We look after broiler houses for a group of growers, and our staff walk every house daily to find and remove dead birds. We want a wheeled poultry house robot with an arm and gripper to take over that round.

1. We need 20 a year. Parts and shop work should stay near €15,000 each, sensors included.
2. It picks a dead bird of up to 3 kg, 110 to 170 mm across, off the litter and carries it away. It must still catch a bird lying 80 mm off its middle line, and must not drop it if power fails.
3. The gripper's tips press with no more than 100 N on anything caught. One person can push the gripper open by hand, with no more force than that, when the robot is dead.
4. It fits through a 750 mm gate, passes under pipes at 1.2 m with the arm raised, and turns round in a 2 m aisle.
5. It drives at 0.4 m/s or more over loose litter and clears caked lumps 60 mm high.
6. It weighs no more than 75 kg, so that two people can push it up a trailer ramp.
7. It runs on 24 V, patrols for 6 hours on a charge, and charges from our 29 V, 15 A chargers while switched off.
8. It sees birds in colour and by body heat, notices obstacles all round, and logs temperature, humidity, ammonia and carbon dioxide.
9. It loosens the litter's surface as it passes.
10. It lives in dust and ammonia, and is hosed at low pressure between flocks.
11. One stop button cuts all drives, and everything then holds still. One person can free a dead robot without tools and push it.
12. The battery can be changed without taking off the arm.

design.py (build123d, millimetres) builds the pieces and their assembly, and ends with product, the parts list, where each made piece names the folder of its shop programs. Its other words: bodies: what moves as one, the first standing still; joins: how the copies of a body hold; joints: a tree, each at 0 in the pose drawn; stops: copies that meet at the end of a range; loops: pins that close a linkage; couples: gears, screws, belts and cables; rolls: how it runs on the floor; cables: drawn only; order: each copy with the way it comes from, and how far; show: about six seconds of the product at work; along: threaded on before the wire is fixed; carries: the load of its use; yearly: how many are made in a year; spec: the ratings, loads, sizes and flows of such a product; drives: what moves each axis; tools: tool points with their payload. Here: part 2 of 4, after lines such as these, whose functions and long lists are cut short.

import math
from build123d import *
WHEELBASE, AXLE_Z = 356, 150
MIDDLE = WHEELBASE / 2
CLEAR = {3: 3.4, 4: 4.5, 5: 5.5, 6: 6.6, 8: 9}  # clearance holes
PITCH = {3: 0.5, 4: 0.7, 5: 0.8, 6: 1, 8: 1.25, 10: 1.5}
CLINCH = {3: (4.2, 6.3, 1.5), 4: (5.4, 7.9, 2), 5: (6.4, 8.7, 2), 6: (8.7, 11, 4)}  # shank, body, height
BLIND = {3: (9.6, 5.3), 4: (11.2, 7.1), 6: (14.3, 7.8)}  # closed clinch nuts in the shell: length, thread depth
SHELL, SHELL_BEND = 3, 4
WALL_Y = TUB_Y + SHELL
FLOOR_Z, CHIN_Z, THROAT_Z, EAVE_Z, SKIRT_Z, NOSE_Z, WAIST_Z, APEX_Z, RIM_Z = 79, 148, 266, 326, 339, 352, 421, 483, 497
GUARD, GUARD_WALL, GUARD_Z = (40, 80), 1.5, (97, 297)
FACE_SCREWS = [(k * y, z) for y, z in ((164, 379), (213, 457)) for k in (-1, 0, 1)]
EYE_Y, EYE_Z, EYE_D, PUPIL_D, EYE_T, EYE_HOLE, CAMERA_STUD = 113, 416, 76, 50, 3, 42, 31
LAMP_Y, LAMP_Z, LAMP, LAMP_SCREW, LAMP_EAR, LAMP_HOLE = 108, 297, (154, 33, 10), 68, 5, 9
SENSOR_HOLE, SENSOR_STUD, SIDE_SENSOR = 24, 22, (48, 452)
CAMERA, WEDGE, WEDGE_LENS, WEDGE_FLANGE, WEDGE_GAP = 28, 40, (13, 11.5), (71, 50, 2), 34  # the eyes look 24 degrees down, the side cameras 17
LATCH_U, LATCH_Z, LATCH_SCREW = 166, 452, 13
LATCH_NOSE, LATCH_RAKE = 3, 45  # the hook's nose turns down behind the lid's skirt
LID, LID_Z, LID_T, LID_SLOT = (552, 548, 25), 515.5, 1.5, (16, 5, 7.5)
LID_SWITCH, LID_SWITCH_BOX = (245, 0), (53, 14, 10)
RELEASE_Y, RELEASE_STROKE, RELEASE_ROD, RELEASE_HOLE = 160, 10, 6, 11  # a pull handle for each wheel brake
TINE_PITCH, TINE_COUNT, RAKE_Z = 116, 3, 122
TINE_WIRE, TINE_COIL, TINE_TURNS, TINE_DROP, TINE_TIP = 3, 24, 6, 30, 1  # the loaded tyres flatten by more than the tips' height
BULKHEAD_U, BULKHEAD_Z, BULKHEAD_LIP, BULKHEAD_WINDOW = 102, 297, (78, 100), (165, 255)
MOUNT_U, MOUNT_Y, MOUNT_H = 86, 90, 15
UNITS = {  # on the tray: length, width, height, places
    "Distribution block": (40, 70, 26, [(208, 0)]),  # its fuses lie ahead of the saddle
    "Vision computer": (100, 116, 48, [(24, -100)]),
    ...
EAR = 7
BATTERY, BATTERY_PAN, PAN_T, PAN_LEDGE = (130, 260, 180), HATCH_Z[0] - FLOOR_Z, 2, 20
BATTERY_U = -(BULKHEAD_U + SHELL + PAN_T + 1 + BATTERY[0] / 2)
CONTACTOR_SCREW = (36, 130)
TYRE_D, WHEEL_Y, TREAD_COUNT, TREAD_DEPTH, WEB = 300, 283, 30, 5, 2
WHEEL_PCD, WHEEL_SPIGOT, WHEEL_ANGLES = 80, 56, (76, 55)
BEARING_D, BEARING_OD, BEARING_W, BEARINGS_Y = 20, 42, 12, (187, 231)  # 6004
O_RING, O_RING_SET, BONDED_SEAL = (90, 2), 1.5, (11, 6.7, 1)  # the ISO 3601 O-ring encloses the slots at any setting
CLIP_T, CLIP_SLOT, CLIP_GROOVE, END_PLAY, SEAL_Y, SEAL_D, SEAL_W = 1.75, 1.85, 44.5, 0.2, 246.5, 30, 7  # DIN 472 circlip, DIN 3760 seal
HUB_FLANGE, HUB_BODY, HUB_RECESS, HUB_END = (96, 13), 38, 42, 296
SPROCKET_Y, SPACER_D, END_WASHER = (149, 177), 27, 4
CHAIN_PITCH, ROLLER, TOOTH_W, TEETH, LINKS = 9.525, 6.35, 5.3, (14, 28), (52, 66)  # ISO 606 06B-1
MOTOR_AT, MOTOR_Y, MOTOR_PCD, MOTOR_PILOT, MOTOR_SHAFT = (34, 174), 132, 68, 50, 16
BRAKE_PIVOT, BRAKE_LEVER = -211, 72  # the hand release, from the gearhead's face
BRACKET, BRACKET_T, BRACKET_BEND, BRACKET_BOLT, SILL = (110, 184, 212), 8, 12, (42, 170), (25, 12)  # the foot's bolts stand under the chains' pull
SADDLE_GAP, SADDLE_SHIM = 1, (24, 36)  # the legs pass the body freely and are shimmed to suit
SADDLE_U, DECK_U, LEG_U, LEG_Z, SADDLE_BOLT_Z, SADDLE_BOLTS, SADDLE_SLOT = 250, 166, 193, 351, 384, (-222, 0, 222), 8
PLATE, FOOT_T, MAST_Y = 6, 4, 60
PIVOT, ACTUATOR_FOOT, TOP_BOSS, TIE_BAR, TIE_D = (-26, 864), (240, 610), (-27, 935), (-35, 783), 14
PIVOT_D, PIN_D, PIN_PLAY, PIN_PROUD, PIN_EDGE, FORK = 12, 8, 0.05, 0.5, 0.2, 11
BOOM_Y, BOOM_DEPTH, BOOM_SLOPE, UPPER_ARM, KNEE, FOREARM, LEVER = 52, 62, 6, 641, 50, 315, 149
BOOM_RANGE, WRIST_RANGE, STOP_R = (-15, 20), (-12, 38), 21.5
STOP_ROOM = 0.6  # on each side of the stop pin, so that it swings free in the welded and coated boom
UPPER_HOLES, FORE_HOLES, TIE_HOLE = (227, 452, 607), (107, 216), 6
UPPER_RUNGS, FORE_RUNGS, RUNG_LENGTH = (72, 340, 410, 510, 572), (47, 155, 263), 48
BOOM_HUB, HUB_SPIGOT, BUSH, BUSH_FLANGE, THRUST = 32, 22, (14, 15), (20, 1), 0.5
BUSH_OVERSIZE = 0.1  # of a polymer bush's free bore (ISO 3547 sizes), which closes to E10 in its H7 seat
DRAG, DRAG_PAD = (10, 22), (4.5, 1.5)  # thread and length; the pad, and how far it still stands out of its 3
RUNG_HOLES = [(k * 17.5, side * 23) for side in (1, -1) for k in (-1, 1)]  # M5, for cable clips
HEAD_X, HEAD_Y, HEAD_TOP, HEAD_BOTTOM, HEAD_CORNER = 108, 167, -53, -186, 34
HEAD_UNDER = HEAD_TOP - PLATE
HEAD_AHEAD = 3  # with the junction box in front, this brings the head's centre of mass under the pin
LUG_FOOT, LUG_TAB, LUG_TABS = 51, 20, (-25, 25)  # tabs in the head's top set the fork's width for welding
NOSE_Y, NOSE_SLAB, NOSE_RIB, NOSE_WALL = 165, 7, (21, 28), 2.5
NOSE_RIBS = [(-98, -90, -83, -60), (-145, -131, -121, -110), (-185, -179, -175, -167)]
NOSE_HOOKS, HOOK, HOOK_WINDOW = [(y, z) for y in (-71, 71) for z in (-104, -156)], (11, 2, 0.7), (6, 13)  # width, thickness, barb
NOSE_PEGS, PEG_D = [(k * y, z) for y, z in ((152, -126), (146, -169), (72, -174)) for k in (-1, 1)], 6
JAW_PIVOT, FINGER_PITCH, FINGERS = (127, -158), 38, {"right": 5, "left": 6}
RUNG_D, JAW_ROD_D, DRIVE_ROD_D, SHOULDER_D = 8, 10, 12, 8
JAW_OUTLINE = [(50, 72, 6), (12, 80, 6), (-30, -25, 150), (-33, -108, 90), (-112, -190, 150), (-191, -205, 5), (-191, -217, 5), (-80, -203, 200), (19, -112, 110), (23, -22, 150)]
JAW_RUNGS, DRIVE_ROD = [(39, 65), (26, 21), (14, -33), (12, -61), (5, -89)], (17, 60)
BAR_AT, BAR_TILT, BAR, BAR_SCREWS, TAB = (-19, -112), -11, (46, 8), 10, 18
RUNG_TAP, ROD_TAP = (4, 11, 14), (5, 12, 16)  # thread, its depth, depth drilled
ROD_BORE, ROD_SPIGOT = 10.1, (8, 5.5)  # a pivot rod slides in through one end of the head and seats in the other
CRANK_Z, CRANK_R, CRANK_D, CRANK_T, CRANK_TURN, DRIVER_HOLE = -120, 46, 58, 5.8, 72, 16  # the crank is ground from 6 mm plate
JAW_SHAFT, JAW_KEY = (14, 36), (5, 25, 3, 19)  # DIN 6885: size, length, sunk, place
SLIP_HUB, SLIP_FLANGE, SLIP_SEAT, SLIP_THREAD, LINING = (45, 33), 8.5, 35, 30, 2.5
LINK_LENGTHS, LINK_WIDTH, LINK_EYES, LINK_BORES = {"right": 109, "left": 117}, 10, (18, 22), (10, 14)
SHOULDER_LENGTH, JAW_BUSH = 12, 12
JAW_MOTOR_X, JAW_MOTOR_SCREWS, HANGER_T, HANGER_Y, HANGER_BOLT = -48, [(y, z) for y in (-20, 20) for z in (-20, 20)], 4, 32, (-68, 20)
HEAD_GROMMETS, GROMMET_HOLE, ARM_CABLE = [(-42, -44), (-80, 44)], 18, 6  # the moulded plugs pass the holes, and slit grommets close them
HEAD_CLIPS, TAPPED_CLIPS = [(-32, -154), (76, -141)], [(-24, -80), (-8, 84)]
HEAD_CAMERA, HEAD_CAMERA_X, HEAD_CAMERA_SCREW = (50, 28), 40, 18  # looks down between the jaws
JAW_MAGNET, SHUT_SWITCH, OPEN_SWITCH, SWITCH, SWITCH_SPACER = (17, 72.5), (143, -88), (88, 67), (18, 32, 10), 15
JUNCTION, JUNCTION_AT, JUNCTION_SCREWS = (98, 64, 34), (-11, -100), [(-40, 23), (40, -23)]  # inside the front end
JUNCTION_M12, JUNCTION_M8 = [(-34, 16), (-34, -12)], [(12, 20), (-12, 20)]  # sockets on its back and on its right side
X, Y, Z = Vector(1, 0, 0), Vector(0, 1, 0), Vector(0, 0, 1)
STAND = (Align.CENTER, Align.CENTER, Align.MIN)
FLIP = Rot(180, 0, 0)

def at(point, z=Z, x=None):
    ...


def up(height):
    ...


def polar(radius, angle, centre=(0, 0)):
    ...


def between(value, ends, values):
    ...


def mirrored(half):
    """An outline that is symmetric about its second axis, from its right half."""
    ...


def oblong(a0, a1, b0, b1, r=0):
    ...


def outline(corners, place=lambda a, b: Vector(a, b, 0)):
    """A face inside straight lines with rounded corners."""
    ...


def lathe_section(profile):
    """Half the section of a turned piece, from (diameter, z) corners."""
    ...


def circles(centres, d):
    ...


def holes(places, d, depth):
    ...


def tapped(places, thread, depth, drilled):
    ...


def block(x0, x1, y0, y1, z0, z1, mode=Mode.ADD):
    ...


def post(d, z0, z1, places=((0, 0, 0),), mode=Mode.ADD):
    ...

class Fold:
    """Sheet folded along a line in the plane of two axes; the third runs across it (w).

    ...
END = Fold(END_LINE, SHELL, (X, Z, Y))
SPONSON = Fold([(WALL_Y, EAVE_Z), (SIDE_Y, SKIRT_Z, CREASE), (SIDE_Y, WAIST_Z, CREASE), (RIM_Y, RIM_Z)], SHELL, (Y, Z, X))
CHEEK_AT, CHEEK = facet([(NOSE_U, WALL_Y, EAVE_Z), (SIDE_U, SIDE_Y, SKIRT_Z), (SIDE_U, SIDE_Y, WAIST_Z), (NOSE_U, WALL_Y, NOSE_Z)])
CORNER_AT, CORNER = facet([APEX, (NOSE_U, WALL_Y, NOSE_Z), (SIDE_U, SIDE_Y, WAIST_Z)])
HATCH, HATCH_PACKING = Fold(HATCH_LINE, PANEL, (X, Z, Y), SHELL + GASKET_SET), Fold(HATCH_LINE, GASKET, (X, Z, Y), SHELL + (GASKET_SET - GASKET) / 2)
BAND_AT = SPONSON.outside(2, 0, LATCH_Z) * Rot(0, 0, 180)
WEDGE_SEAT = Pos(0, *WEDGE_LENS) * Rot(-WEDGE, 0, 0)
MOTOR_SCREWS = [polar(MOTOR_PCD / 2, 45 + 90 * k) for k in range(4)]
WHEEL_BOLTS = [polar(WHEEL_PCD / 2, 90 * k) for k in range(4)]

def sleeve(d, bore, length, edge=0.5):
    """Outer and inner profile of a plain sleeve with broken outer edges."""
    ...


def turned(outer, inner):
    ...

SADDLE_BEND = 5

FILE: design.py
def make_tie_bar():
    with BuildPart() as part:
        Cylinder(TIE_D / 2, 2 * MAST_Y)
    return part.part


def pin_profile(d, grip, thread, reach):
    """A pin whose broad shoulders stand proud of the coated plates, so that its nuts can't pinch the joint."""
    half, root = grip + PIN_PROUD, thread - 1.4 * PITCH[thread]
    end = [(d - PIN_PLAY, half - PIN_EDGE), (d - PIN_PLAY - 2 * PIN_EDGE, half), (thread, half), (thread, half + reach - PITCH[thread]), (root, half + reach)]
    return [(d, -z) for d, z in reversed(end)] + end


PINS = {"Pivot pin": (PIVOT_D, MAST_Y + PLATE, 8, 14), "Cross pin": (PIN_D, MAST_Y + PLATE, 5, 9), "Rod pin": (PIN_D, BOOM_Y + PLATE, 5, 9)}


def pin(name):
    profile = pin_profile(*PINS[name])
    return turned(profile, [(0, profile[-1][1]), (0, profile[0][1])])


def make_pivot_pin():
    return pin("Pivot pin")


# The wrist's pin turns with the head: its nut clamps the left lug on a shoulder, and its right end floats in the other lug.
WRIST_PIN_END = pin_profile(PIVOT_D, MAST_Y + PLATE + PIN_PROUD, *PINS["Pivot pin"][2:])[:5]
WRIST_PIN = WRIST_PIN_END + pin_profile(PIVOT_D, MAST_Y - PIN_PROUD, PIN_D, PLATE + PINS["Pivot pin"][3])[5:]


def make_wrist_pin():
    return turned(WRIST_PIN, [(0, WRIST_PIN[-1][1]), (0, WRIST_PIN[0][1])])


def make_cross_pin():
    return pin("Cross pin")


def make_rod_pin():
    return pin("Rod pin")


# ---------------------------------------------------------------- boom

TIP = polar(FOREARM, -KNEE, (UPPER_ARM, 0))
ROD_EYE = polar(LEVER, -BOOM_SLOPE, PIVOT)
WRIST = polar(FOREARM, -BOOM_SLOPE - KNEE, polar(UPPER_ARM, -BOOM_SLOPE, PIVOT))
HUB_HALF = [(BOOM_HUB, BOOM_Y), (HUB_SPIGOT - 0.4, BOOM_Y), (HUB_SPIGOT - 0.4, BOOM_Y + PLATE - 0.5), (HUB_SPIGOT - 1.4, BOOM_Y + PLATE)]
PIVOT_HUB = [(d, -z) for d, z in reversed(HUB_HALF)] + HUB_HALF, [(BUSH[0], BOOM_Y + PLATE), (BUSH[0], -BOOM_Y - PLATE)]


def on_forearm(distance):
    return polar(distance, 180 - KNEE, TIP)


def make_boom_plate():
    half = BOOM_DEPTH / 2
    shift, past = half * math.tan(math.radians(KNEE / 2)), polar(half, -KNEE, TIP)
    with BuildPart() as part:
        with BuildSketch():
            add(outline([(-half, -half, half), (UPPER_ARM - shift, -half, 30), (*polar(half, -KNEE - 90, past), half), (*polar(half, 90 - KNEE, past), half), (UPPER_ARM + shift, half, 45), (-half, half, half)]))
            circles([(0, 0), TIP], HUB_SPIGOT)
            circles([(LEVER, 0)], PIN_D)
            circles([(s, 0) for s in UPPER_HOLES] + [on_forearm(s) for s in FORE_HOLES], TIE_HOLE)
            # The stop pin's slot ends the wrist's swing
            overrun = math.degrees(STOP_ROOM / STOP_R)
            swing = WRIST_RANGE[0] + overrun, 0, WRIST_RANGE[1] - overrun
            SlotArc(Edge.make_three_point_arc(*(polar(STOP_R, BOOM_SLOPE - 90 + angle, TIP) for angle in swing)), PIN_D + 2 * STOP_ROOM, mode=Mode.SUBTRACT)
        extrude(amount=PLATE)
    return part.part


def make_boom_rung():
    with BuildPart() as part:
        with BuildSketch():
            Rectangle(RUNG_LENGTH, 2 * BOOM_Y)
            RectangleRounded(22, 2 * BOOM_Y - 24, 8, mode=Mode.SUBTRACT)
            circles(RUNG_HOLES, 5)
        extrude(amount=PLATE)
    return part.part


def make_boom_hub():
    return turned(*PIVOT_HUB)


def make_wrist_hub():
    with BuildPart() as part:
        add(make_boom_hub())
        holes([at((-BOOM_HUB / 2, 0, 0), -X)], DRAG[0], BOOM_HUB / 2)  # for the drag plunger
    return part.part


# ---------------------------------------------------------------- head and jaws

HANGER = Fold([(JAW_MOTOR_X, CRANK_Z - 30), (JAW_MOTOR_X, HEAD_UNDER - HANGER_T, SADDLE_BEND), (HANGER_BOLT[0] - 12, HEAD_UNDER - HANGER_T)], HANGER_T, (X, Z, Y))
JUNCTION_HOLES = [(JUNCTION_AT[0] + y, JUNCTION_AT[1] + z) for y, z in JUNCTION_SCREWS]
DRIVE_AT = (JAW_PIVOT[0] + DRIVE_ROD[0], JAW_PIVOT[1] + DRIVE_ROD[1])
DRIVE_REACH, DRIVE_LEAN = math.dist((0, CRANK_Z), DRIVE_AT), math.degrees(math.atan2(DRIVE_AT[1] - CRANK_Z, DRIVE_AT[0]))
SIDES = {"right": -1, "left": 1}
# Each link works on a lever of 30 or more from shut to open, so it never acts as a toggle and carries 430 N at most.
OFF_CENTRE = {side: math.degrees(math.acos((CRANK_R ** 2 + DRIVE_REACH ** 2 - length ** 2) / (2 * CRANK_R * DRIVE_REACH))) for side, length in LINK_LENGTHS.items()}
CRANK_ARMS = {side: OFF_CENTRE[side] + 90 - k * (90 - DRIVE_LEAN) for side, k in SIDES.items()}
CRANK_PINS = {side: polar(CRANK_R, angle) for side, angle in CRANK_ARMS.items()}
HEAD_CAMERA_SCREWS = [(HEAD_CAMERA_X, k * HEAD_CAMERA_SCREW) for k in (-1, 1)]
BAR_PLACE = Pos(*BAR_AT) * Rot(0, 0, BAR_TILT)
BAR_HOLES = [polar(k * BAR_SCREWS, BAR_TILT, BAR_AT) for k in (-1, 1)]


def span(side):
    """Between the two frames of a jaw."""
    return (FINGERS[side] - 1) * FINGER_PITCH - PLATE


def stations(side):
    return [(k - (FINGERS[side] - 1) / 2) * FINGER_PITCH for k in range(FINGERS[side])]


def make_head_top():
    with BuildPart() as part:
        with BuildSketch():
            Rectangle(2 * (HEAD_X + PLATE), 2 * HEAD_Y)
            circles([*HEAD_CLIPS, OPEN_SWITCH, *HEAD_CAMERA_SCREWS, *((HANGER_BOLT[0], k * HANGER_BOLT[1]) for k in (-1, 1))], 6)
            circles(TAPPED_CLIPS, 5)
            circles(HEAD_GROMMETS, GROMMET_HOLE)
            with Locations(*[(x - HEAD_AHEAD, k * (MAST_Y + PLATE / 2)) for x in LUG_TABS for k in (-1, 1)]):
                Rectangle(LUG_TAB + 0.25, PLATE + 0.25, mode=Mode.SUBTRACT)
        extrude(amount=PLATE)
    return part.part


def make_head_end():
    with BuildPart() as part:
        with BuildSketch():
            add(outline(mirrored([(HEAD_Y, HEAD_BOTTOM, HEAD_CORNER), (HEAD_Y, HEAD_UNDER)])))
            circles([JAW_PIVOT], ROD_BORE)
            circles([(-JAW_PIVOT[0], JAW_PIVOT[1])], ROD_SPIGOT[0])
            circles(NOSE_PEGS, PEG_D)
            circles(JUNCTION_HOLES, CLEAR[4])
            circles([SHUT_SWITCH], 6)
            circles([(y, CRANK_Z + z) for y, z in CRANK_PINS.values()], DRIVER_HOLE)  # the crank pins go in through these
            with Locations(*NOSE_HOOKS):
                RectangleRounded(*HOOK_WINDOW, 0.8, mode=Mode.SUBTRACT)
        extrude(amount=PLATE)
    return part.part


def lug(bore):
    with BuildPart() as part:
        with BuildSketch():
            add(outline(mirrored([(LUG_FOOT, HEAD_TOP), (22, 23, 14)])))
            with Locations(*[(x, HEAD_TOP - PLATE / 2) for x in LUG_TABS]):
                Rectangle(LUG_TAB, PLATE)
            circles([(0, 0)], bore)
            circles([(0, -STOP_R)], PIN_D)
        extrude(amount=PLATE)
    return part.part


def make_wrist_lug():
    return lug(PIVOT_D)


def make_left_wrist_lug():
    return lug(PIN_D)


def slab(inset):
    return outline(mirrored([(NOSE_Y - inset, HEAD_BOTTOM + inset, HEAD_CORNER - inset), (NOSE_Y - inset, HEAD_UNDER - inset, 5 - inset)]))


def nose_ribs(inset, mode):
    """Three ribs, bowed across the nose and bevelled at their ends; inset gives their hollows."""
    end, shoulder, edge = NOSE_Y - 6 - 2 * inset, NOSE_Y - 15 - inset, NOSE_RIB[0] - inset
    base = NOSE_SLAB - 1 - inset
    rim = [Vector(y, 0, h) for y, h in ((shoulder, edge), (end, base), (-end, base), (-shoulder, edge))]
    plan = Face(Wire([*(Edge.make_line(p, q) for p, q in zip(rim, rim[1:])), Edge.make_three_point_arc(rim[3], (0, 0, NOSE_RIB[1] - inset), rim[0])]))
    for z0, z1, z2, z3 in NOSE_RIBS:
        middle, half = (z1 + z2) / 2, max((z2 - z1) / 2 - inset, 0.5) / 2
        section = outline([(z0 + 1.3 * inset, base), (z3 - 1.3 * inset, base), (middle + half, NOSE_RIB[1]), (middle - half, NOSE_RIB[1])], lambda z, h: Vector(-NOSE_Y, z, h))
        rib = Solid.extrude(section, X * 2 * NOSE_Y) & Solid.extrude(plan, Y * 2 * HEAD_BOTTOM)
        add(rib & Solid.extrude(slab(0.9 + 1.2 * inset), Z * 2 * NOSE_RIB[1]), mode=mode)


def make_nose():
    width, t, barb = HOOK
    side, floor, catch = HOOK_WINDOW[0] / 2, NOSE_SLAB - NOSE_WALL, -PLATE - 0.2
    hook = [(side - 0.2, floor), (side - 0.2, catch), (side + barb, catch), (side + barb, catch - 0.5), (side - 0.8, catch - 3.2), (side - 0.2 - t, catch - 3.2), (side - 0.2 - t, floor - 1), (side - 1.2 - t, floor)]
    with BuildPart() as part:
        extrude(slab(0), NOSE_SLAB, dir=Z)
        fillet(part.faces().sort_by(Axis.Z)[-1].edges(), 0.8)
        nose_ribs(0, Mode.ADD)
        bosses = [part.part & Solid.make_cylinder(4.5, 40, Plane((y, z, -1))) for y, z in NOSE_PEGS]
        extrude(slab(3), floor, dir=Z, mode=Mode.SUBTRACT)
        nose_ribs(NOSE_WALL, Mode.SUBTRACT)
        add(bosses)
        post(PEG_D - 1, 1 - PLATE, 0, NOSE_PEGS)
        for y, z in NOSE_HOOKS:
            extrude(outline(hook, lambda a, h: Vector(y + a * y / abs(y), z - width / 2, h)), width, dir=Y)
    return part.part


def make_jaw_frame():
    with BuildPart() as part:
        with BuildSketch():
            add(outline(JAW_OUTLINE))
            circles([(0, 0)], JAW_BUSH)
            circles([DRIVE_ROD], CLEAR[5])
            circles(JAW_RUNGS + BAR_HOLES, CLEAR[4])
        extrude(amount=PLATE)
    return part.part


def make_finger():
    with BuildPart() as part:
        with BuildSketch():
            add(outline(JAW_OUTLINE))
            with Locations(BAR_PLACE):
                add(outline(oblong(-250, 250, -BAR[1] / 2, 250)), mode=Mode.SUBTRACT)
                Rectangle(TAB, BAR[1])
        extrude(amount=PLATE)
    return part.part


def bar_screws(side):
    return [at((k * BAR_SCREWS, end * span(side) / 2, BAR[1] / 2), Y * end) for k in (-1, 1) for end in (-1, 1)]


def finger_bar(side):
    with BuildPart() as part:
        with BuildSketch():
            Rectangle(BAR[0], span(side))
            with Locations(*[(0, y) for y in stations(side)[1:-1]]):
                Rectangle(TAB + 0.4, PLATE + 0.4, mode=Mode.SUBTRACT)
        extrude(amount=BAR[1])
        tapped(bar_screws(side), *RUNG_TAP)
    return part.part


def make_right_finger_bar():
    return finger_bar("right")


def make_left_finger_bar():
    return finger_bar("left")


RODS = {  # diameter, length, tapped ends
    "Right rung": (RUNG_D, span("right"), RUNG_TAP), "Left rung": (RUNG_D, span("left"), RUNG_TAP),
    "Right drive rod": (DRIVE_ROD_D, span("right"), ROD_TAP), "Left drive rod": (DRIVE_ROD_D, span("left"), ROD_TAP),
}


def rod(name):
    d, length, tap = RODS[name]
    with BuildPart() as part:
        Cylinder(d / 2, length)
        chamfer(part.edges().filter_by(GeomType.CIRCLE), 0.3)
        tapped([up(k * length / 2) for k in (-1, 1)], *tap)
    return part.part


def make_right_rung():
    return rod("Right rung")


def make_left_rung():
    return rod("Left rung")


def make_right_drive_rod():
    return rod("Right drive rod")


def make_left_drive_rod():
    return rod("Left drive rod")


ROD_ENDS = -HEAD_X - ROD_SPIGOT[1], HEAD_X + PLATE
PIVOT_ROD = [(ROD_SPIGOT[0] - 0.9, ROD_ENDS[0]), (ROD_SPIGOT[0] - 0.1, ROD_ENDS[0] + 0.4), (ROD_SPIGOT[0] - 0.1, -HEAD_X), (JAW_ROD_D - 0.4, -HEAD_X), (JAW_ROD_D, 0.2 - HEAD_X),
             (JAW_ROD_D, ROD_ENDS[1] - 0.5), (JAW_ROD_D - 1, ROD_ENDS[1])]


def make_jaw_pivot_rod():
    with BuildPart() as part:
        revolve(lathe_section([(0, ROD_ENDS[0]), *PIVOT_ROD, (0, ROD_ENDS[1])]), Axis.Z)
        tapped([up(ROD_ENDS[0])], *ROD_TAP)
    return part.part


def make_motor_hanger():
    with BuildPart() as part:
        HANGER.flange(0, mirrored([(HANGER_Y, HANGER.line[0][1], 8), (HANGER_Y, HEAD_UNDER)]))
        HANGER.flange(1, mirrored([(HANGER_Y, JAW_MOTOR_X), (HANGER_Y, HANGER.line[2][0], 5)]))
        HANGER.bend(1, (-HANGER_Y, HANGER_Y))
        HANGER.pierce(0, [(0, CRANK_Z)], JAW_SHAFT[0] + 4)
        HANGER.pierce(0, [(y, CRANK_Z + z) for y, z in JAW_MOTOR_SCREWS], CLEAR[4])
        HANGER.pierce(1, [(k * HANGER_BOLT[1], HANGER_BOLT[0]) for k in (-1, 1)], CLINCH[5][0])
    return part.part


def crank_plate(t, bore):
    """A disc with two arms; the slip hub's linings bear on its faces."""
    eye, root = LINK_EYES[0] / 2, CRANK_D / 3
    with BuildPart() as part:
        with BuildSketch():
            Circle(CRANK_D / 2)
            with Locations(*[Rot(0, 0, angle) for angle in CRANK_ARMS.values()]):
                add(outline([(0, -root), (CRANK_R + eye, 1 - eye, eye), (CRANK_R + eye, eye - 1, eye), (0, root)]))
            circles([(0, 0)], bore)
            circles(CRANK_PINS.values(), 6)
        extrude(amount=t)
    return part.part


def make_crank():
    return crank_plate(CRANK_T, SLIP_SEAT)


def jaw_link(side):
    length = LINK_LENGTHS[side]
    with BuildPart() as part:
        block(0, length, -LINK_WIDTH / 2, LINK_WIDTH / 2, 0, PLATE)
        for x, eye, bore in zip((0, length), LINK_EYES, LINK_BORES):
            post(eye, 0, PLATE, [(x, 0)])
            post(bore, 0, PLATE, [(x, 0)], Mode.SUBTRACT)
        fillet([edge for edge in part.edges().filter_by(Axis.Z) if abs(abs(edge.center().Y) - LINK_WIDTH / 2) < 0.01], 6)
    return part.part


def make_right_jaw_link():
    return jaw_link("right")


def make_left_jaw_link():
    return jaw_link("left")


# ---------------------------------------------------------------- bought: fasteners

HEADS = {"ISO7380": {3: (5.7, 1.65, 2), 4: (7.6, 2.2, 2.5), 5: (9.5, 2.75, 3), 6: (10.5, 3.3, 4), 8: (14, 4.4, 5)}, "ISO4762": {5: (8.5, 5, 4), 6: (10, 6, 5), 8: (13, 8, 6)}}  # across, high, key
NUTS = {3: (5.5, 2.4, 4), 5: (8, 4.7, 6.2), 8: (13, 6.8, 9.2), 16: (24, 8, 8), 22: (27, 4, 4)}  # flats, hexagon, overall
WASHERS = {8: (16, 8.4, 1.6)}
LARGE_WASHERS = {5: (15, 5.3, 1.2), 6: (18, 6.4, 1.6), 8: (24, 8.4, 2)}  # ISO 7093


def hexagon(flats, z0, z1, mode=Mode.ADD):
    extrude(outline([polar(flats / math.sqrt(3), 60 * k) for k in range(6)], lambda a, b: Vector(a, b, z0)), z1 - z0, dir=Z, mode=mode)


def screw(d, length, kind="ISO7380"):
    across, high, key = HEADS[kind][d]
    crown = [(across, 0.15 * high), (0.9 * across, 0.45 * high), (0.72 * across, 0.8 * high), (0.5 * across, high)] if kind == "ISO7380" else [(across, 0.9 * high), (0.9 * across, high)]
    with BuildPart() as part:
        revolve(lathe_section([(0, -length), (d, -length), (d, 0), (across, 0), *crown, (0, high)]), Axis.Z)
        hexagon(key, 0.45 * high, high, Mode.SUBTRACT)
    return part.part


def countersunk_screw(length):
    with BuildPart() as part:
        revolve(lathe_section([(0, -length), (3, -length), (3, -1.86), (6.72, 0), (0, 0)]), Axis.Z)
        hexagon(2, -1.1, 0, Mode.SUBTRACT)
    return part.part


def make_tapping_screw():
    return turned([(0, -9.5), (0.6, -9.5), (2.9, -7.2), (2.9, 0), (5.5, 0), (5.5, 1.4), (3.6, 2.4)], [(0, 2.4)])


def make_saddle_shim():
    half = SADDLE_SHIM[0] / 2
    with BuildPart() as part:
        with BuildSketch():
            add(outline(oblong(-half, half, -half, SADDLE_SHIM[1] - half, 2)))
            with Locations((0, -half)):
                SlotCenterToCenter(2 * half, CLEAR[8], rotation=90, mode=Mode.SUBTRACT)
        extrude(amount=SADDLE_GAP)
    return part.part


def nut(d):
    flats, high, overall = NUTS[d]
    with BuildPart() as part:
        hexagon(flats, 0, high)
        post(0.93 * flats, 0, overall)
        Hole(d / 2)
    return part.part


def ring(d, bore, t):
    return turned([(d, 0), (d, t)], [(bore, t), (bore, 0)])


def clinch_nut(d):
    shank, body, high = CLINCH[d]
    return turned([(shank, -0.9), (shank, 0), (body, 0), (body, high)], [(d, high), (d, -0.9)])


def blind_nut(d):  # its knurled ring and undercut, into which the sheet flows, are one plain ring
    (shank, body, _), (length, depth) = CLINCH[d], BLIND[d]
    return turned([(shank, -0.9), (shank + 0.1, -0.7), (shank + 0.1, 0), (body, 0), (body, 1), (d + 1.6, 1), (d + 1.6, length), (0, length)], [(0, depth - 0.9), (d, depth - 0.9), (d, -0.9)])


def peg(d, z0, z1):
    with BuildPart() as part:
        post(d, z0, z1)
    return part.part


def make_shoulder_screw():
    top = SHOULDER_LENGTH + 5.5
    with BuildPart() as part:
        revolve(lathe_section([(0, -11), (6, -11), (6, 0), (SHOULDER_D - 0.03, 0), (SHOULDER_D - 0.03, SHOULDER_LENGTH), (13, SHOULDER_LENGTH), (13, top), (0, top)]), Axis.Z)
        hexagon(4, top - 3, top, Mode.SUBTRACT)
    return part.part


def key(size, length):
    with BuildPart() as part:
        extrude(outline(oblong(-length / 2, length / 2, -size / 2, size / 2, size / 2)), size, dir=Z)
    return part.part


def bush(shaft, d, length, flange):
    bore = shaft + BUSH_OVERSIZE
    return turned([(d - 0.6, -length), (d + 0.045, 0.6 - length), (d + 0.045, 0), (flange, 0), (flange, BUSH_FLANGE[1])], [(bore, BUSH_FLANGE[1]), (bore, -length)])


def plain_bush(shaft, d, length):
    bore = shaft + BUSH_OVERSIZE
    return turned([(d - 0.6, 0), (d + 0.045, 0.6), (d + 0.045, length)], [(bore, length), (bore, 0)])


COLLAR = (25, 6.5)


def collar(bore):
    with BuildPart() as part:
        post(COLLAR[0], 0, COLLAR[1])
        Hole(bore / 2)
        block(0, COLLAR[0], -0.5, 0.5, 0, COLLAR[1], Mode.SUBTRACT)
    return part.part


SOCKET_ENDS, PLUG_ENDS, SMALL_SOCKET, SMALL_PLUG = (-14, 13), (5, 48), 9, (3, 35)


def socket_stub(place, d=12):
    """What shows of an IEC 61076-2-101 M12 or IEC 61076-2-104 M8 socket."""
    collar, end = (4, SOCKET_ENDS[1]) if d == 12 else (2, SMALL_SOCKET)
    post(d + 5, 0, collar, [place])
    post(d, collar, end, [place])


def panel_socket():
    """With its own seal."""
    with BuildPart() as part:
        post(16, SOCKET_ENDS[0], 0)
        hexagon(19, 0, 4)
        socket_stub(Pos())
    return part.part


def make_switch_plug():
    low, high = SMALL_PLUG
    return turned([(10, low), (10, 12), (9, 12), (9.6, 14), (9.6, 26), (5.5, high), (0, high)], [(0, SMALL_SOCKET), (8, SMALL_SOCKET), (8, low)])


def arm_plug():
    low, high = PLUG_ENDS
    return turned([(15, low), (15, 18), (13, 18), (14.5, 20), (14.5, 36), (9, high), (0, high)], [(0, SOCKET_ENDS[1]), (12, SOCKET_ENDS[1]), (12, low)])


def make_edge_guard():
    with BuildPart() as part:
        extrude(outline(mirrored([(3.5, -2, 1.5), (3.5, 8), (SHELL / 2 - 0.2, 8), (SHELL / 2 - 0.2, 0)]), lambda u, z: Vector(u, -40, z)), 80, dir=Y)
    return part.part


def grommet(hole, wall, bore=None):
    bore = bore or hole - 5
    return turned([(hole, -wall - 2), (hole + 2, -wall), (hole, -wall), (hole, 0), (hole + 4, 0), (hole + 3, 2)], [(bore, 2), (bore, -wall - 2)])


CLIP_EYE = (0, -12, 4)


def make_cable_clip():
    with BuildPart() as part:
        block(-5, 5, CLIP_EYE[1], 6, 0, 1)
        with Locations(at(CLIP_EYE, X)):
            Cylinder(4, 10)
            Cylinder(3, 10, mode=Mode.SUBTRACT)
        holes([(0, 0, 1)], CLEAR[5], 1)
    return part.part


# ---------------------------------------------------------------- bought: wheels and their drive

BEAD_R, BEAD_W, RIM_R, VALVE_W = 66, 36, 77.5, 13
CARCASS = [(BEAD_R, BEAD_W), (69, BEAD_W), (RIM_R + 1, 43.5), (90, 50, 25), (108, 54, 45), (130, 45.5, 24), (TYRE_D / 2 - TREAD_DEPTH - 2, 27, 40), (TYRE_D / 2 - TREAD_DEPTH, 8, 60)]
SIDEWALL_RINGS = [(86, 47.4), (112, 51.6)]
CAVITY = [(BEAD_R, 29), (92, 44, 20), (110, 48, 35), (128, 41, 20), (138, 20, 30)]


def both_sides(half):
    return half + [(r, -w, *rest) for r, w, *rest in reversed(half)]


def radial(corners, angle=0):
    return outline(corners, lambda r, w: Vector(*polar(r, angle), w))


def make_tyre():
    crown, step = TYRE_D / 2, 360 / TREAD_COUNT
    length = math.radians(step) * crown - 4
    band = Solid.revolve(radial([(crown - 8, 0.9), (crown, 0.9), (crown - 1.5, 22), (crown - 9, 22)], -step), 2 * step, Axis.Z)
    saw_edge = [(length / 2 - k * length / 6, 17.5 + 3 * (k % 2)) for k in range(7)]
    centre = band & Solid.extrude(outline([(-length / 2, 0), (length / 2, 0), *saw_edge], lambda t, w: Vector(crown - 12, t, w)), X * 14)
    shoulder = Solid.revolve(radial([(crown - 10, 23.5), (crown - 1.8, 23.5), (crown - 6, 38, 4), (crown - 15, 45.5, 10), (crown - 26, 51), (crown - 28, 44)], 0.11 * step), 0.78 * step, Axis.Z)
    with BuildPart() as part:
        revolve(radial(both_sides(CARCASS)), Axis.Z)
        for r, w in both_sides(SIDEWALL_RINGS):
            revolve(radial(oblong(r - 1.5, r + 1.5, w - 1.5, w + 1.5, 1)), Axis.Z)
        with PolarLocations(0, TREAD_COUNT):
            add([centre, shoulder, centre.mirror(Plane.XY), shoulder.mirror(Plane.XY)])
        revolve(radial(both_sides([(BEAD_R - 1, CAVITY[0][1]), *CAVITY])), Axis.Z, mode=Mode.SUBTRACT)
    return part.part


def make_rim_half():
    out = [(WHEEL_SPIGOT / 2, WEB), (55, WEB, 3), (59, 21, 4), (BEAD_R - WEB, 25, 2), (BEAD_R - WEB, BEAD_W + WEB, 3), (68.5, BEAD_W + WEB), (RIM_R - 1, 45.5), (RIM_R, 44.5)]
    back = [(RIM_R, 43), (69, BEAD_W + 0.05), (BEAD_R, BEAD_W + 0.05), (BEAD_R, 24), (61, 20), (57, 0), (WHEEL_SPIGOT / 2, 0)]
    with BuildPart() as part:
        revolve(radial(out + back), Axis.Z)
        post(CLEAR[8], 0, WEB, WHEEL_BOLTS, Mode.SUBTRACT)
        holes([at((*polar(58, 45), VALVE_W), Vector(1, 1, 0))], 9, 8)
    return part.part


def make_inner_tube():
    with BuildPart() as part:
        revolve(radial(both_sides([(BEAD_R + 0.5, 27, 4), (92, 43, 20), (110, 47, 35), (127, 40, 20), (137, 19, 30)])), Axis.Z)
        revolve(radial(both_sides([(BEAD_R + 2, 26, 4), (92, 41, 20), (110, 45, 35), (126, 38, 20), (135, 18, 30)])), Axis.Z, mode=Mode.SUBTRACT)
        post(8, 47, BEAD_R + 1.5, [at((0, 0, VALVE_W), Vector(1, 1, 0))])
        post(8.6, VALVE_W - 5, 34, [polar(49, 45)])
    return part.part


def make_hub_cap():
    skirt = HUB_RECESS + 0.4
    return turned([(skirt - 1, -6), (skirt, -5), (skirt, -1), (HUB_RECESS + 1.8, 0), (HUB_RECESS + 5, 0), (HUB_RECESS + 5, 1.5), (30, 4, 30), (0, 4.5)], [(0, 3), (30, 2.4), (skirt - 3, 0), (skirt - 3, -6)])


def make_bearing_inner():
    return turned(*sleeve(27, BEARING_D, BEARING_W, 0.2))

def make_bearing_outer():
    return turned([(BEARING_OD - 1, 0), (BEARING_OD, 0.5), (BEARING_OD, BEARING_W - 0.5), (BEARING_OD - 1, BEARING_W)], [(35, BEARING_W), (35, BEARING_W - 0.5), (27.1, BEARING_W - 0.5), (27.1, 0.5), (35, 0.5), (35, 0)])


def make_o_ring():
    with BuildPart() as part:
        Torus(sum(O_RING) / 2, O_RING[1] / 2)
    return part.part


def make_circlip():
    with BuildPart() as part:
        post(CLIP_GROOVE, 0, CLIP_T)
        Hole(18.5)
        block(0, CLIP_GROOVE, -5, 5, 0, CLIP_T, Mode.SUBTRACT)
    return part.part


def make_shaft_seal():
    return turned([(BEARING_OD + 0.3, 0), (BEARING_OD + 0.3, SEAL_W)], [(33, SEAL_W), (SEAL_D - 0.4, 2.5), (SEAL_D - 0.4, 1.5), (33, 0), (34, 0), (35, 5), (39, 5), (39, 0)])


def pitch_radius(teeth):
    return CHAIN_PITCH / 2 / math.sin(math.pi / teeth)


def sprocket(teeth, hub, length, bore, key_size, key_to, rows=1):
    seat, flank, corners = ROLLER / 2 + 0.04, 25, []
    depth, rise = seat / math.sin(math.radians(flank)), 2.0
    for k in range(teeth):
        angle = 360 * k / teeth
        root = polar(pitch_radius(teeth) - depth, angle)
        tips = [polar((depth + rise) / math.cos(math.radians(flank)), angle + side * flank, root) for side in (-1, 1)]
        corners += [tips[0], (*root, seat), tips[1]]
    with BuildPart() as part:
        for level in (0, length - TOOTH_W)[:rows]:
            extrude(up(level) * outline(corners), TOOTH_W, dir=Z)
        post(hub, 0, length)
        Hole(bore / 2)
        block(0, key_to, -key_size / 2, key_size / 2, 0, length, Mode.SUBTRACT)
    return part.part


SPROCKET_LENGTH = SPROCKET_Y[1] - SPROCKET_Y[0]
MOTOR_KEY = (5, 25, 3)  # size, length, sunk


def chain_rollers(u, links):
    """Roller centres from the motor round the axle at u, and the turn of the axle's sprocket that takes them."""
    axle, (small, large) = (u, AXLE_Z), map(pitch_radius, TEETH)
    toward = math.degrees(math.atan2(axle[1] - MOTOR_AT[1], axle[0] - MOTOR_AT[0]))
    spread = math.degrees(math.asin((large - small) / math.dist(axle, MOTOR_AT)))
    start, leave = toward + 90 + spread, toward - 90 - spread
    wraps = (180 - 2 * spread) * TEETH[0] / 360, (180 + 2 * spread) * TEETH[1] / 360
    run, rollers = (links - sum(wraps)) / 2, []
    for k in range(links):
        s = -start % (360 / TEETH[0]) * TEETH[0] / 360 + k
        if s <= wraps[0]:
            rollers.append(polar(small, start + s * 360 / TEETH[0], MOTOR_AT))
        elif (s := s - wraps[0]) <= run:
            rollers.append(tuple(between(s, (0, run), ends) for ends in zip(polar(small, leave, MOTOR_AT), polar(large, leave, axle))))
        elif (s := s - run) <= wraps[1]:
            rollers.append(polar(large, turn := leave + s * 360 / TEETH[1], axle))
        else:
            rollers.append(tuple(between(s - wraps[1], (0, run), ends) for ends in zip(polar(large, start, axle), polar(small, start, MOTOR_AT))))
    return rollers, turn


def chain(u, links):
    rollers = chain_rollers(u, links)[0]
    with BuildPart() as part:
        for level, first in ((2.86, 0), (-4.16, 0), (4.16, 1), (-5.3, 1)):
            with BuildSketch(Plane.XY.offset(level)):
                for p, q in list(zip(rollers, rollers[1:] + rollers[:1]))[first::2]:
                    with Locations(at(((p[0] + q[0]) / 2, (p[1] + q[1]) / 2, 0), Z, Vector(q) - Vector(p))):
                        SlotCenterToCenter(math.dist(p, q), 8.2 - 0.6 * first)
            extrude(amount=1.3 - 0.16 * first)
        post(ROLLER, -2.86, 2.86, rollers)
    return part.part


MOTOR_LENGTH, MOTOR_PLUG, MOTOR_COLLAR = 245, (0, 37, -175), 20
YOKE_AXIS, YOKE, YOKE_PIN = at((0, 0, BRAKE_PIVOT), X), (30, 33, 8), 5  # inner and outer radius, width


def make_gearmotor():  # output bearing, gearhead, motor, brake and encoder
    with BuildPart() as part:
        post(80, -30, 0)
        post(60, -101, -30)
        post(MOTOR_PILOT, 0, 3)
        extrude(outline(oblong(-28.5, 28.5, -28.5, 28.5, 6), lambda a, b: Vector(a, b, -101)), 94, dir=-Z)
        post(56, -227, -195)
        post(48, -MOTOR_LENGTH, -227)
        post(14, 0, MOTOR_PLUG[1], [at((0, 0, MOTOR_PLUG[2]), Y)])
        post(YOKE_PIN, -YOKE[1], YOKE[1], [YOKE_AXIS])
        block(-7, 7, 0, BRAKE_LEVER + 8, -MOTOR_LENGTH, 5 - MOTOR_LENGTH)  # the release cable's sheath bears on this
        holes([(0, BRAKE_LEVER, 5 - MOTOR_LENGTH)], RELEASE_ROD, 5)
        post(MOTOR_COLLAR + 0.1, -12, 3, mode=Mode.SUBTRACT)
        holes(MOTOR_SCREWS, 6, 12)
    return part.part


def make_brake_lever():  # lifts the brake's armature with about 30 N, and its springs bring it back
    inner, outer, width = YOKE
    with BuildPart() as part:
        with BuildSketch(Plane.XY.offset(BRAKE_PIVOT - width / 2)):
            add(outline(mirrored([(outer, -6), (outer, outer, outer - 4), (2, outer), (2, BRAKE_LEVER + 5)])))
            add(outline(mirrored([(inner, -7), (inner, inner, inner - 4)])), mode=Mode.SUBTRACT)
        extrude(amount=width)
        holes([YOKE_AXIS], YOKE_PIN + 0.1, outer)
    return part.part


GUIDE_NOSE = 10


def make_release_guide():
    with BuildPart() as part:
        post(12, -DEVICE_DEPTH, GUIDE_NOSE)
        post(16, -16, 0)
        hexagon(19, 0, 4)
        Hole(RELEASE_ROD / 2 + 0.05)
    return part.part


def make_release_handle():
    with BuildPart() as part:
        post(12, -22, 22, [at((0, 0, GUIDE_NOSE + 18), X)])
        fillet(part.edges().filter_by(GeomType.CIRCLE), 3)
        post(10, GUIDE_NOSE, GUIDE_NOSE + 18)
        post(RELEASE_ROD, -DEVICE_DEPTH, GUIDE_NOSE)
    return part.part


def make_gearmotor_shaft():
    shoulder, end = (y - MOTOR_Y for y in SPROCKET_Y)
    with BuildPart() as part:
        post(MOTOR_COLLAR, -11.9, shoulder)
        post(MOTOR_SHAFT - 0.01, shoulder, end - 0.5)
        holes([up(end - 0.5)], 5, 12.5)
        with BuildSketch(Plane.YZ.offset(MOTOR_SHAFT / 2 - MOTOR_KEY[2])):
            with Locations((0, (shoulder + end) / 2)):
                SlotOverall(MOTOR_KEY[1], MOTOR_KEY[0], rotation=90)
        extrude(amount=MOTOR_KEY[0], mode=Mode.SUBTRACT)
    return part.part


def make_rake_tine():
    """A double torsion spring that combs the litter, and swings 70 degrees either way over a sill."""
    bolt, eye, pitch, entry = HATCH.outside(0, 0, RAKE_Z) * up(TINE_WIRE / 2), (CLEAR[6] + TINE_WIRE) / 2, TINE_WIRE + 0.3, 60
    turns, washer = TINE_TURNS + (entry - END.ways[0].get_angle(Z)) / 360, (eye, -LARGE_WASHERS[6][0] / 2)
    coil = bolt * at((eye, -TINE_DROP, TINE_COIL / 2 + 0.5), X, (0, *polar(1, 90 - entry))) * Edge.make_helix(pitch, pitch * turns, TINE_COIL / 2)
    tip = coil @ 1 + coil % 1 * ((coil @ 1).Z - TINE_TIP)
    path = [bolt * Edge.make_three_point_arc((0, eye), polar(eye, 45), (eye, 0)), bolt * Edge.make_line((eye, 0), washer),
            Edge.make_spline([spot(bolt, washer), coil @ 0], [way(bolt, -Y), coil % 0]), coil, Edge.make_line(coil @ 1, tip)]
    with BuildPart() as part:
        sweep(Face(Wire.make_circle(TINE_WIRE / 2, Plane(path[0] @ 0, z_dir=Y))), Wire(path))
        fillet(part.faces().filter_by(GeomType.PLANE).sort_by(Axis.Z)[0].edges(), TINE_WIRE / 3)
        mirror(about=Plane.XZ)
    return part.part


# ---------------------------------------------------------------- bought: arm

ACTUATOR_LENGTH = math.dist(ACTUATOR_FOOT, ROD_EYE)
CAN_X, CASE_Z, TUBE_END, CAP_END, CAP_SPIGOT, ROD = 50, (13, 45), 212, 223, 30, 20
ACTUATOR_PLUG, GLAND_LENGTH, EYE_BUSH = at((CAN_X + 4, -4, 33), polar(1, -60)) * up(25), 9, (10, 16)


CAN, CAN_FLAT, CASE_SEAMS, CASE_SCREWS = (54, 160), 24, (32, 49), [(CAN_X + 16, 0), (22, -18), (22, 18)]


def case_plan(inset):
    return outline([(inset - 25, inset - 25, 16), (CAN_X + 28 - inset, inset - 28, 24), (CAN_X + 28 - inset, 28 - inset, 24), (inset - 25, 25 - inset, 16)])


def make_actuator_case():
    with BuildPart() as part:
        extrude(up(CASE_Z[0]) * case_plan(0), CASE_Z[1] - CASE_Z[0], dir=Z)
        with BuildSketch(Plane.XY.offset(CASE_SEAMS[0])):
            add(case_plan(-1))
            add(case_plan(0.8), mode=Mode.SUBTRACT)
        extrude(amount=1, mode=Mode.SUBTRACT)
        post(8, CASE_Z[0], CASE_Z[0] + 3, CASE_SCREWS, Mode.SUBTRACT)
        post(5.5, CASE_Z[0] + 0.5, CASE_Z[0] + 3, CASE_SCREWS)
        with BuildSketch(Plane.XY.offset(CASE_Z[1])):
            RectangleRounded(44, 44, 15)
            with Locations(*[(x, y) for x in (-5, 5) for y in (-23, 23)]):
                Circle(2.2, mode=Mode.SUBTRACT)
        extrude(amount=TUBE_END - CASE_Z[1])
        seam = [(CAN[0] - cut, CASE_SEAMS[1] + z) for cut, z in ((0, 0), (1.6, 0), (1.6, 1), (0, 1))]
        revolve(Pos(CAN_X, 0) * lathe_section([(0, CASE_Z[1]), (CAN[0], CASE_Z[1]), *seam, (*CAN, 4), (0, CAN[1])]), Axis((CAN_X, 0, 0), Z))
        block(CAN_X + CAN_FLAT, 2 * CAN_X, -CAN_X, CAN_X, 0, CAN[1], Mode.SUBTRACT)
        for z in CASE_SEAMS:
            block(CAN_X + CAN_FLAT - 0.8, 2 * CAN_X, -CAN_X, CAN_X, z, z + 1, Mode.SUBTRACT)
        post(ROD, -ROD / 2, ROD / 2, [at((0, 0, 0), Y)])
        block(-ROD / 2, ROD / 2, -ROD / 2, ROD / 2, 0, CASE_Z[0])
        post(16, -8, 0, [ACTUATOR_PLUG])
        post(10, -6, 0, [ACTUATOR_PLUG], Mode.SUBTRACT)
        post(CAP_SPIGOT, TUBE_END - 8, TUBE_END, mode=Mode.SUBTRACT)
        holes([at((0, 0, 0), Y)], PIN_D + 0.05, ROD)
        post(ROD + 0.2, 30, TUBE_END, mode=Mode.SUBTRACT)
    return part.part


def make_actuator_cap():
    with BuildPart() as part:
        extrude(outline(oblong(-23, 23, -23, 23, 16), lambda a, b: Vector(a, b, TUBE_END)), CAP_END - TUBE_END, dir=Z)
        fillet(part.faces().sort_by(Axis.Z)[-1].edges(), 3)
        post(CAP_SPIGOT, TUBE_END - 8, TUBE_END)
        post(ROD + 0.1, TUBE_END - 8, CAP_END, mode=Mode.SUBTRACT)
    return part.part


def make_actuator_gland():
    with BuildPart() as part:
        post(14, 0, GLAND_LENGTH)
        post(10, -6, 0)
    return part.part


def make_actuator_rod():
    with BuildPart() as part:
        post(ROD, 75, ACTUATOR_LENGTH + 10)
        chamfer(part.faces().sort_by(Axis.Z)[-1].edges(), 2)
        holes([at((0, 0, ACTUATOR_LENGTH), Y)], EYE_BUSH[0], ROD)
    return part.part


DRAG_SOCKET = 8


def make_drag_plunger():
    nose, end = DRAG_PAD[1], DRAG_PAD[1] + DRAG[1]
    with BuildPart() as part:
        post(DRAG[0], nose, end)
        chamfer(part.edges().filter_by(GeomType.CIRCLE), 1)
        post(DRAG_PAD[0], 0, DRAG_SOCKET, mode=Mode.SUBTRACT)
        hexagon(3, end - 3, end, Mode.SUBTRACT)
    return part.part


JAW_CAN = (36, -30, -19)


def make_jaw_motor():
    with BuildPart() as part:
        extrude(outline(oblong(-28, 28, -50, 28, 5)), 38, dir=-Z)
        post(JAW_CAN[0], 20, 80, [at((0, *JAW_CAN[1:]), -X)])
        post(JAW_SHAFT[0] + 0.1, -20, 0, mode=Mode.SUBTRACT)
        holes(JAW_MOTOR_SCREWS, 4, 8)
    return part.part


def make_jaw_motor_shaft():
    with BuildPart() as part:
        post(JAW_SHAFT[0] - 0.02, -19.9, JAW_SHAFT[1])
        with BuildSketch(Plane.YZ.offset(JAW_SHAFT[0] / 2 - JAW_KEY[2])):
            with Locations((0, JAW_KEY[3])):
                SlotOverall(JAW_KEY[1], JAW_KEY[0], rotation=90)
        extrude(amount=JAW_KEY[0], mode=Mode.SUBTRACT)
    return part.part


CRANK_SEAT = SLIP_FLANGE + LINING
NUT_SEAT = CRANK_SEAT + CRANK_T + LINING
KEY_TOP, SET_SCREW = JAW_SHAFT[0] / 2 + JAW_KEY[0] - JAW_KEY[2], at((0, 0, SLIP_FLANGE / 2), X)


def make_slip_hub():
    with BuildPart() as part:
        post(SLIP_HUB[0], 0, SLIP_FLANGE)
        post(SLIP_SEAT - 0.06, SLIP_FLANGE, NUT_SEAT - 1)
        post(SLIP_THREAD, NUT_SEAT - 1, SLIP_HUB[1])
        Hole(JAW_SHAFT[0] / 2)
        block(0, KEY_TOP + 0.3, -JAW_KEY[0] / 2, JAW_KEY[0] / 2, 0, SLIP_HUB[1], Mode.SUBTRACT)
        post(4, 0, SLIP_HUB[0], [SET_SCREW], Mode.SUBTRACT)
    return part.part


def make_slip_nut():  # pressure ring, disc springs and adjusting nut are one solid
    length = SLIP_HUB[1] - NUT_SEAT
    with BuildPart() as part:
        post(SLIP_HUB[0], 0, 3)
        post(SLIP_HUB[0] - 4, 3, 7)
        hexagon(36, 7, length)
        Hole(SLIP_THREAD / 2)
    return part.part


CAMERA_SOCKET = at((0, -HEAD_CAMERA[0] / 2, 16), -Y)


def make_head_camera():
    half, depth = HEAD_CAMERA[0] / 2, HEAD_CAMERA[1]
    with BuildPart() as part:
        extrude(outline(oblong(-half, half, -half, half, 6)), depth, dir=Z)
        post(half + 10, depth - 1, depth, mode=Mode.SUBTRACT)
        socket_stub(CAMERA_SOCKET)
        holes([(0, k * HEAD_CAMERA_SCREW) for k in (-1, 1)], 5, 8)
    return part.part


def make_jaw_switch():
    half, reach, t = SWITCH[0] / 2, *SWITCH[1:]
    with BuildPart() as part:
        extrude(outline(oblong(-half, half, -half, reach, 3)), t, dir=Z)
        Hole(2.5)
    return part.part


LARGE_PORTS = [at((*p, -JUNCTION[2]), -Z) for p in JUNCTION_M12]  # arm cable, jaw motor
SMALL_PORTS = [at((-JUNCTION[0] / 2, z, -off), -X) for z, off in JUNCTION_M8]  # open switch, shut switch


def make_junction_box():
    with BuildPart() as part:
        with BuildSketch():
            RectangleRounded(*JUNCTION[:2], 6)
        extrude(amount=-JUNCTION[2])
        for places, d in ((LARGE_PORTS, 12), (SMALL_PORTS, 8)):
            for place in places:
                socket_stub(place, d)
        holes(JUNCTION_SCREWS, 4, 8)
    return part.part


# ---------------------------------------------------------------- bought: on and in the body

def make_latch():  # base, lever and hook are one solid, drawn shut
    skirt, sill = LID[1] / 2, LID_Z - LID[2] + LID_SLOT[2] - LID_SLOT[1] / 2
    heel = skirt - LID_T, sill
    tip = polar(-LATCH_NOSE, LATCH_RAKE, heel)
    nose = [heel, tip, polar(1.5, 90 + LATCH_RAKE, tip), (heel[0] - 1.5 * math.tan(math.radians(LATCH_RAKE / 2)), sill + 1.5)]
    hook = [(skirt + 0.3, sill - 8), (skirt + 0.3, sill), *nose, (skirt + 1.8, sill + 1.5), (skirt + 1.8, sill - 7.5)]
    claw = [tuple((BAND_AT.inverse() * Pos(0, y, z)).position)[1:] for y, z in hook] + [(10, 13), (10, 11.5)]
    lever = [(-35, 9), (-34, 10.5), (-25, 7.5, 8), (-12, 9, 10), (0, 18, 8), (15, 17, 5), (15, 1.5), (-9, 1.5), (-12, 7), (-25, 5.5, 8)]
    with BuildPart() as part:
        extrude(outline(oblong(-18, 18, -15, 15, 4)), 1.5, dir=Z)
        for corners, half in ((lever, 8), (claw, 6)):
            extrude(outline(corners, lambda y, z: Vector(-half, y, z)), 2 * half, dir=X)
        post(6, -11, 11, [at((0, 9, 11), X)])
        holes([(k * LATCH_SCREW, 0, 1.5) for k in (-1, 1)], CLEAR[3], 1.5)
    return part.part


LENS = (LAMP[0] - 30, LAMP[1] - 7, 5)


def make_lamp_case():
    with BuildPart() as part:
        extrude(outline(oblong(-LAMP[0] / 2, LAMP[0] / 2, -LAMP[1] / 2, LAMP[1] / 2, 13)), LAMP[2], dir=Z)
        fillet(part.faces().sort_by(Axis.Z)[-1].edges(), 3)
        ears = [(k * LAMP_SCREW, 0, LAMP[2]) for k in (-1, 1)]
        holes(ears, CLEAR[4], LAMP[2])
        holes(ears, 8.5, LAMP[2] - LAMP_EAR)
        post(LAMP_HOLE + 5, 0, 2.5, mode=Mode.SUBTRACT)
    return part.part


def make_lamp_lens():
    with BuildPart() as part:
        extrude(outline(oblong(-LENS[0] / 2, LENS[0] / 2, -LENS[1] / 2, LENS[1] / 2, 11)), LENS[2], dir=Z)
        fillet(part.faces().sort_by(Axis.Z)[-1].edges(), 2)
        with Locations(up(LENS[2] - 3)), GridLocations(18, 11.4, 6, 2):
            Sphere(5.5, arc_size1=0, align=(Align.CENTER, Align.CENTER, Align.MIN))
    return part.part


SOCKET = (11, 9.4, 5)  # across, opening, high
PORTS = {
    "Inertial unit": [(0, 0)], "Converter 12 V": [(-15, -25), (-15, 25)],
    "Distribution block": [(u, y) for u in (-13, 0, 13) for y in (-27, -9, 9, 27)],
    "Vision computer": [(u, y) for u in (-38, -22) for y in (-40, 20, 45)],
    "Sensor hub": [(u, y) for u in (-11, 11) for y in (-30, -15, 0, 15, 30)],
    "Wheel driver": [(-26, y) for y in (-42, -14, 14, 42)],  # supply, motor and two for the CAN bus
}


def sockets(places):
    """Shrouds for the plugs, each keyed by one filled corner."""
    across, half, high = SOCKET[0], SOCKET[1] / 2, SOCKET[2]
    opening = outline([(-half, -half), (half, -half), (half, half - 2), (half - 2, half), (-half, half)])
    with Locations(*places):
        Box(across, across, high, align=STAND)
        add(Solid.extrude(opening, Z * high), mode=Mode.SUBTRACT)


SENSORS = {  # size, lens
    "Depth camera": ((CAMERA, CAMERA, 23), 14), "Thermal camera": ((CAMERA, CAMERA, 38), 20), "Infrared camera": ((CAMERA, CAMERA, 26), 14), "Lidar": ((28, 26, 24), 22),
}


def sensor(name):
    """Hangs by two ears behind a wall and looks out through its hole."""
    size, lens = SENSORS[name]
    with BuildPart() as part:
        with BuildSketch():
            SlotCenterToCenter(2 * SENSOR_STUD, 9)
            circles([(k * SENSOR_STUD, 0) for k in (-1, 1)], CLEAR[3])
        extrude(amount=2)
        extrude(outline(oblong(-size[0] / 2, size[0] / 2, -size[1] / 2, size[1] / 2, 3)), size[2], dir=Z)
        sockets([up(size[2])])
        post(lens, -1.5, 0)
    return part.part


def make_lid_switch():
    length, width, height = LID_SWITCH_BOX
    with BuildPart() as part:
        extrude(outline(oblong(-length / 2, length / 2, -width / 2, width / 2, 3)), height, dir=Z)
        holes([(k * SENSOR_STUD, 0) for k in (-1, 1)], 3, 7)
        sockets([up(height)])
    return part.part


def unit(name, fins=0):
    """A boxed electronic unit with two ears."""
    length, width, height, _ = UNITS[name]
    with BuildPart() as part:
        extrude(outline(oblong(-length / 2, length / 2, -width / 2, width / 2, 3)), height, dir=Z)
        extrude(outline(oblong(-10, 10, -width / 2 - 2 * EAR, width / 2 + 2 * EAR, 4)), 2, dir=Z)
        holes([(0, k * (width / 2 + EAR), 2) for k in (-1, 1)], CLEAR[4], 2)
        sockets([(*p, height) for p in PORTS[name]])
        if fins:
            with Locations((length / 6, 0, height)), GridLocations(length / 2 / fins, 0, fins, 1):
                Box(length / 4 / fins, width, 14, mode=Mode.SUBTRACT)
    return part.part


POLE = (BATTERY[0] / 2 - 25, 100, 10)


def make_battery():
    with BuildPart() as part:
        extrude(outline(oblong(-BATTERY[0] / 2, BATTERY[0] / 2, -BATTERY[1] / 2, BATTERY[1] / 2, 6)), BATTERY[2], dir=Z)
        chamfer(part.faces().sort_by(Axis.Z)[0].edges(), 2)
        post(16, BATTERY[2], BATTERY[2] + POLE[2], [(-POLE[0], k * POLE[1]) for k in (-1, 1)])
        with Locations(*[(0, k * BATTERY[1] / 2, BATTERY[2] - 35) for k in (-1, 1)]):  # grips
            Box(100, 24, 25, mode=Mode.SUBTRACT)
    return part.part


CONTACTOR, CONTACTOR_STUD = (52, 58), (13, 8)


def make_contactor():
    with BuildPart() as part:
        with BuildSketch():
            SlotCenterToCenter(2 * CONTACTOR_SCREW[0], 16)
            circles([(k * CONTACTOR_SCREW[0], 0) for k in (-1, 1)], CLEAR[4])
        extrude(amount=3)
        post(CONTACTOR[0], 0, CONTACTOR[1])
        post(8, CONTACTOR[1], CONTACTOR[1] + CONTACTOR_STUD[1], [(k * CONTACTOR_STUD[0], 0) for k in (-1, 1)])
    return part.part


def make_rubber_mount():
    with BuildPart() as part:
        post(15, 0, MOUNT_H)
        post(4, -8, 0)
        holes([up(MOUNT_H)], 4, 7)
    return part.part


DEVICE_DEPTH, FUSE_CAP = 36, [(32, 0), (32, 4), (26, 4), (26, 22), (22, 24)]


def panel_device(thread, front):
    """Goes through the rear wall and is held by a nut behind it."""
    return turned([(0, -DEVICE_DEPTH), (thread - 3, -DEVICE_DEPTH), (thread - 3, -16), (thread, -16), (thread, 0), *front], [(0, front[-1][1])])


def make_isolator():
    with BuildPart() as part:
        extrude(outline(oblong(-22, 22, -22, 22, 6)), DEVICE_DEPTH, dir=-Z)
        post(22, 0, 14)
        block(-10, 10, -3, 3, 14, 36)
    return part.part


# ---------------------------------------------------------------- where each copy sits

SEATS = {}


def seat(piece, places):
    """Notes the places of further copies of a piece, and gives their names."""
    taken = SEATS.setdefault(piece, [])
    taken += places
    return [f"{piece}-{k + 1}" for k in range(len(taken) - len(places), len(taken))]


def place_of(copy):
    piece, _, number = copy.rpartition("-")
    return SEATS[piece][int(number) - 1]


def spot(place, point=(0, 0, 0)):
    return (place * Pos(*point)).position


def way(place, direction=Z):
    return spot(place, direction) - spot(place)


def clinched(thread, length, places, grip, kind="Blind nut"):
    """Screws whose heads bear at places, into clinch nuts grip further in."""
    return seat(f"Screw M{thread}x{length}", places), seat(f"{kind} M{thread}", [p * up(-grip) * FLIP for p in places])


def studded(piece, places, wall, stud):
    """Pieces on the inside of a wall, each with two flush studs and their nuts."""
    ears = [p * Pos(k * stud, 0) for p in places for k in (-1, 1)]
    return seat(piece, places), seat("Stud M3x10", [p * up(-wall) for p in ears]), seat("Lock nut M3", [p * up(2) for p in ears])


def wedged(pieces, places):
    """Cameras on their wedges on the inside of a wall, and the screws, studs and nuts that hold them."""
    tilted = [p * WEDGE_SEAT for p in places]
    cameras = [c for piece, p in zip(pieces, tilted) for c in seat(piece, [p])]
    return cameras, seat("Tapping screw 2.9x9.5", [p * Pos(k * SENSOR_STUD, 0, 2) for p in tilted for k in (-1, 1)]), *studded("Camera wedge", places, SHELL, CAMERA_STUD)


def pinned(piece, centre, thread=None, faces=None):
    """A pin across the arm with a large washer and a lock nut at each end."""
    thread, faces = thread or PINS[piece][2], faces or [PINS[piece][1] + PIN_PROUD] * 2
    ends = [at((centre[0], k * y, centre[1]), Y * k) for k, y in zip((-1, 1), faces)]
    return seat(piece, [at((centre[0], 0, centre[1]), Y)]), seat(f"Large washer M{thread}", ends), seat(f"Lock nut M{thread}", [p * up(LARGE_WASHERS[thread][2]) for p in ends])


def four_corners(place, t=None):
    """The front left place mirrored to all four corners; a plate of thickness t is turned over where the hand changes."""
    out = []
    for i, k in ((1, 1), (1, -1), (-1, -1), (-1, 1)):
        origin, normal, along = (Vector(i * v.X, k * v.Y, v.Z) for v in (spot(place), way(place), way(place, X)))
        out.append(BODY * (at(origin + normal * t, -normal, along) if t and i != k else at(origin, normal, along)))
    return out


def side_plates(inner, origin=(0, 0), slope=0):
    return [at((origin[0], y, origin[1]), -Y, X) * Rot(0, 0, -slope) for y in (-inner, inner + PLATE)]


def crosswise(x, t, y=0, z=0, side=1):
    return at((x - side * t / 2, y, z), X * side, Y * side)


BODY = Pos(MIDDLE, 0, 0)
REAR = BODY * Rot(0, 0, 180)
HANDS = [BODY, REAR]

tub, front_wall, rear_wall = seat("Tub", [BODY]), seat("Front wall", [BODY]), seat("Rear wall", [REAR])
sponsons, bulkheads, rim = seat("Sponson", HANDS), seat("Bulkhead", HANDS), seat("Rim", [BODY * up(RIM_Z)])
cheeks, corner_plates = seat("Cheek", four_corners(CHEEK_AT, SHELL)), seat("Corner plate", four_corners(CORNER_AT, SHELL))
saddle_bosses = seat("Saddle boss", [h * SPONSON.inside(1, u, SADDLE_BOLT_Z) for h in HANDS for u in SADDLE_BOLTS])
sills = seat("Motor sill", [h * Pos(0, -BRACKET_BOLT[1], FLOOR_Z) for h in HANDS])
edge_guard = seat("Edge guard", [BODY * Pos(BULKHEAD_U + SHELL / 2, 0, BULKHEAD_WINDOW[1])])
guards, guard_caps = (seat(n, [h * Pos(0, WALL_Y + GUARD[1] / 2, z) for h in HANDS]) for n, z in zip(("Wheel guard", "Guard cap"), GUARD_Z))
battery_tray = seat("Battery tray", [BODY * Pos(BATTERY_U, 0, FLOOR_Z)])
face_frame, face_gasket, face_panel, service_frame, service_gasket, service_panel = (seat(f"{a} {b}", [BODY]) for a in ("Face", "Service") for b in ("frame", "gasket", "panel"))
face_spacer = seat("Face spacer", [BODY])
FACE_SEATS = [BODY * END.outside(4, *p) for p in FACE_SCREWS]
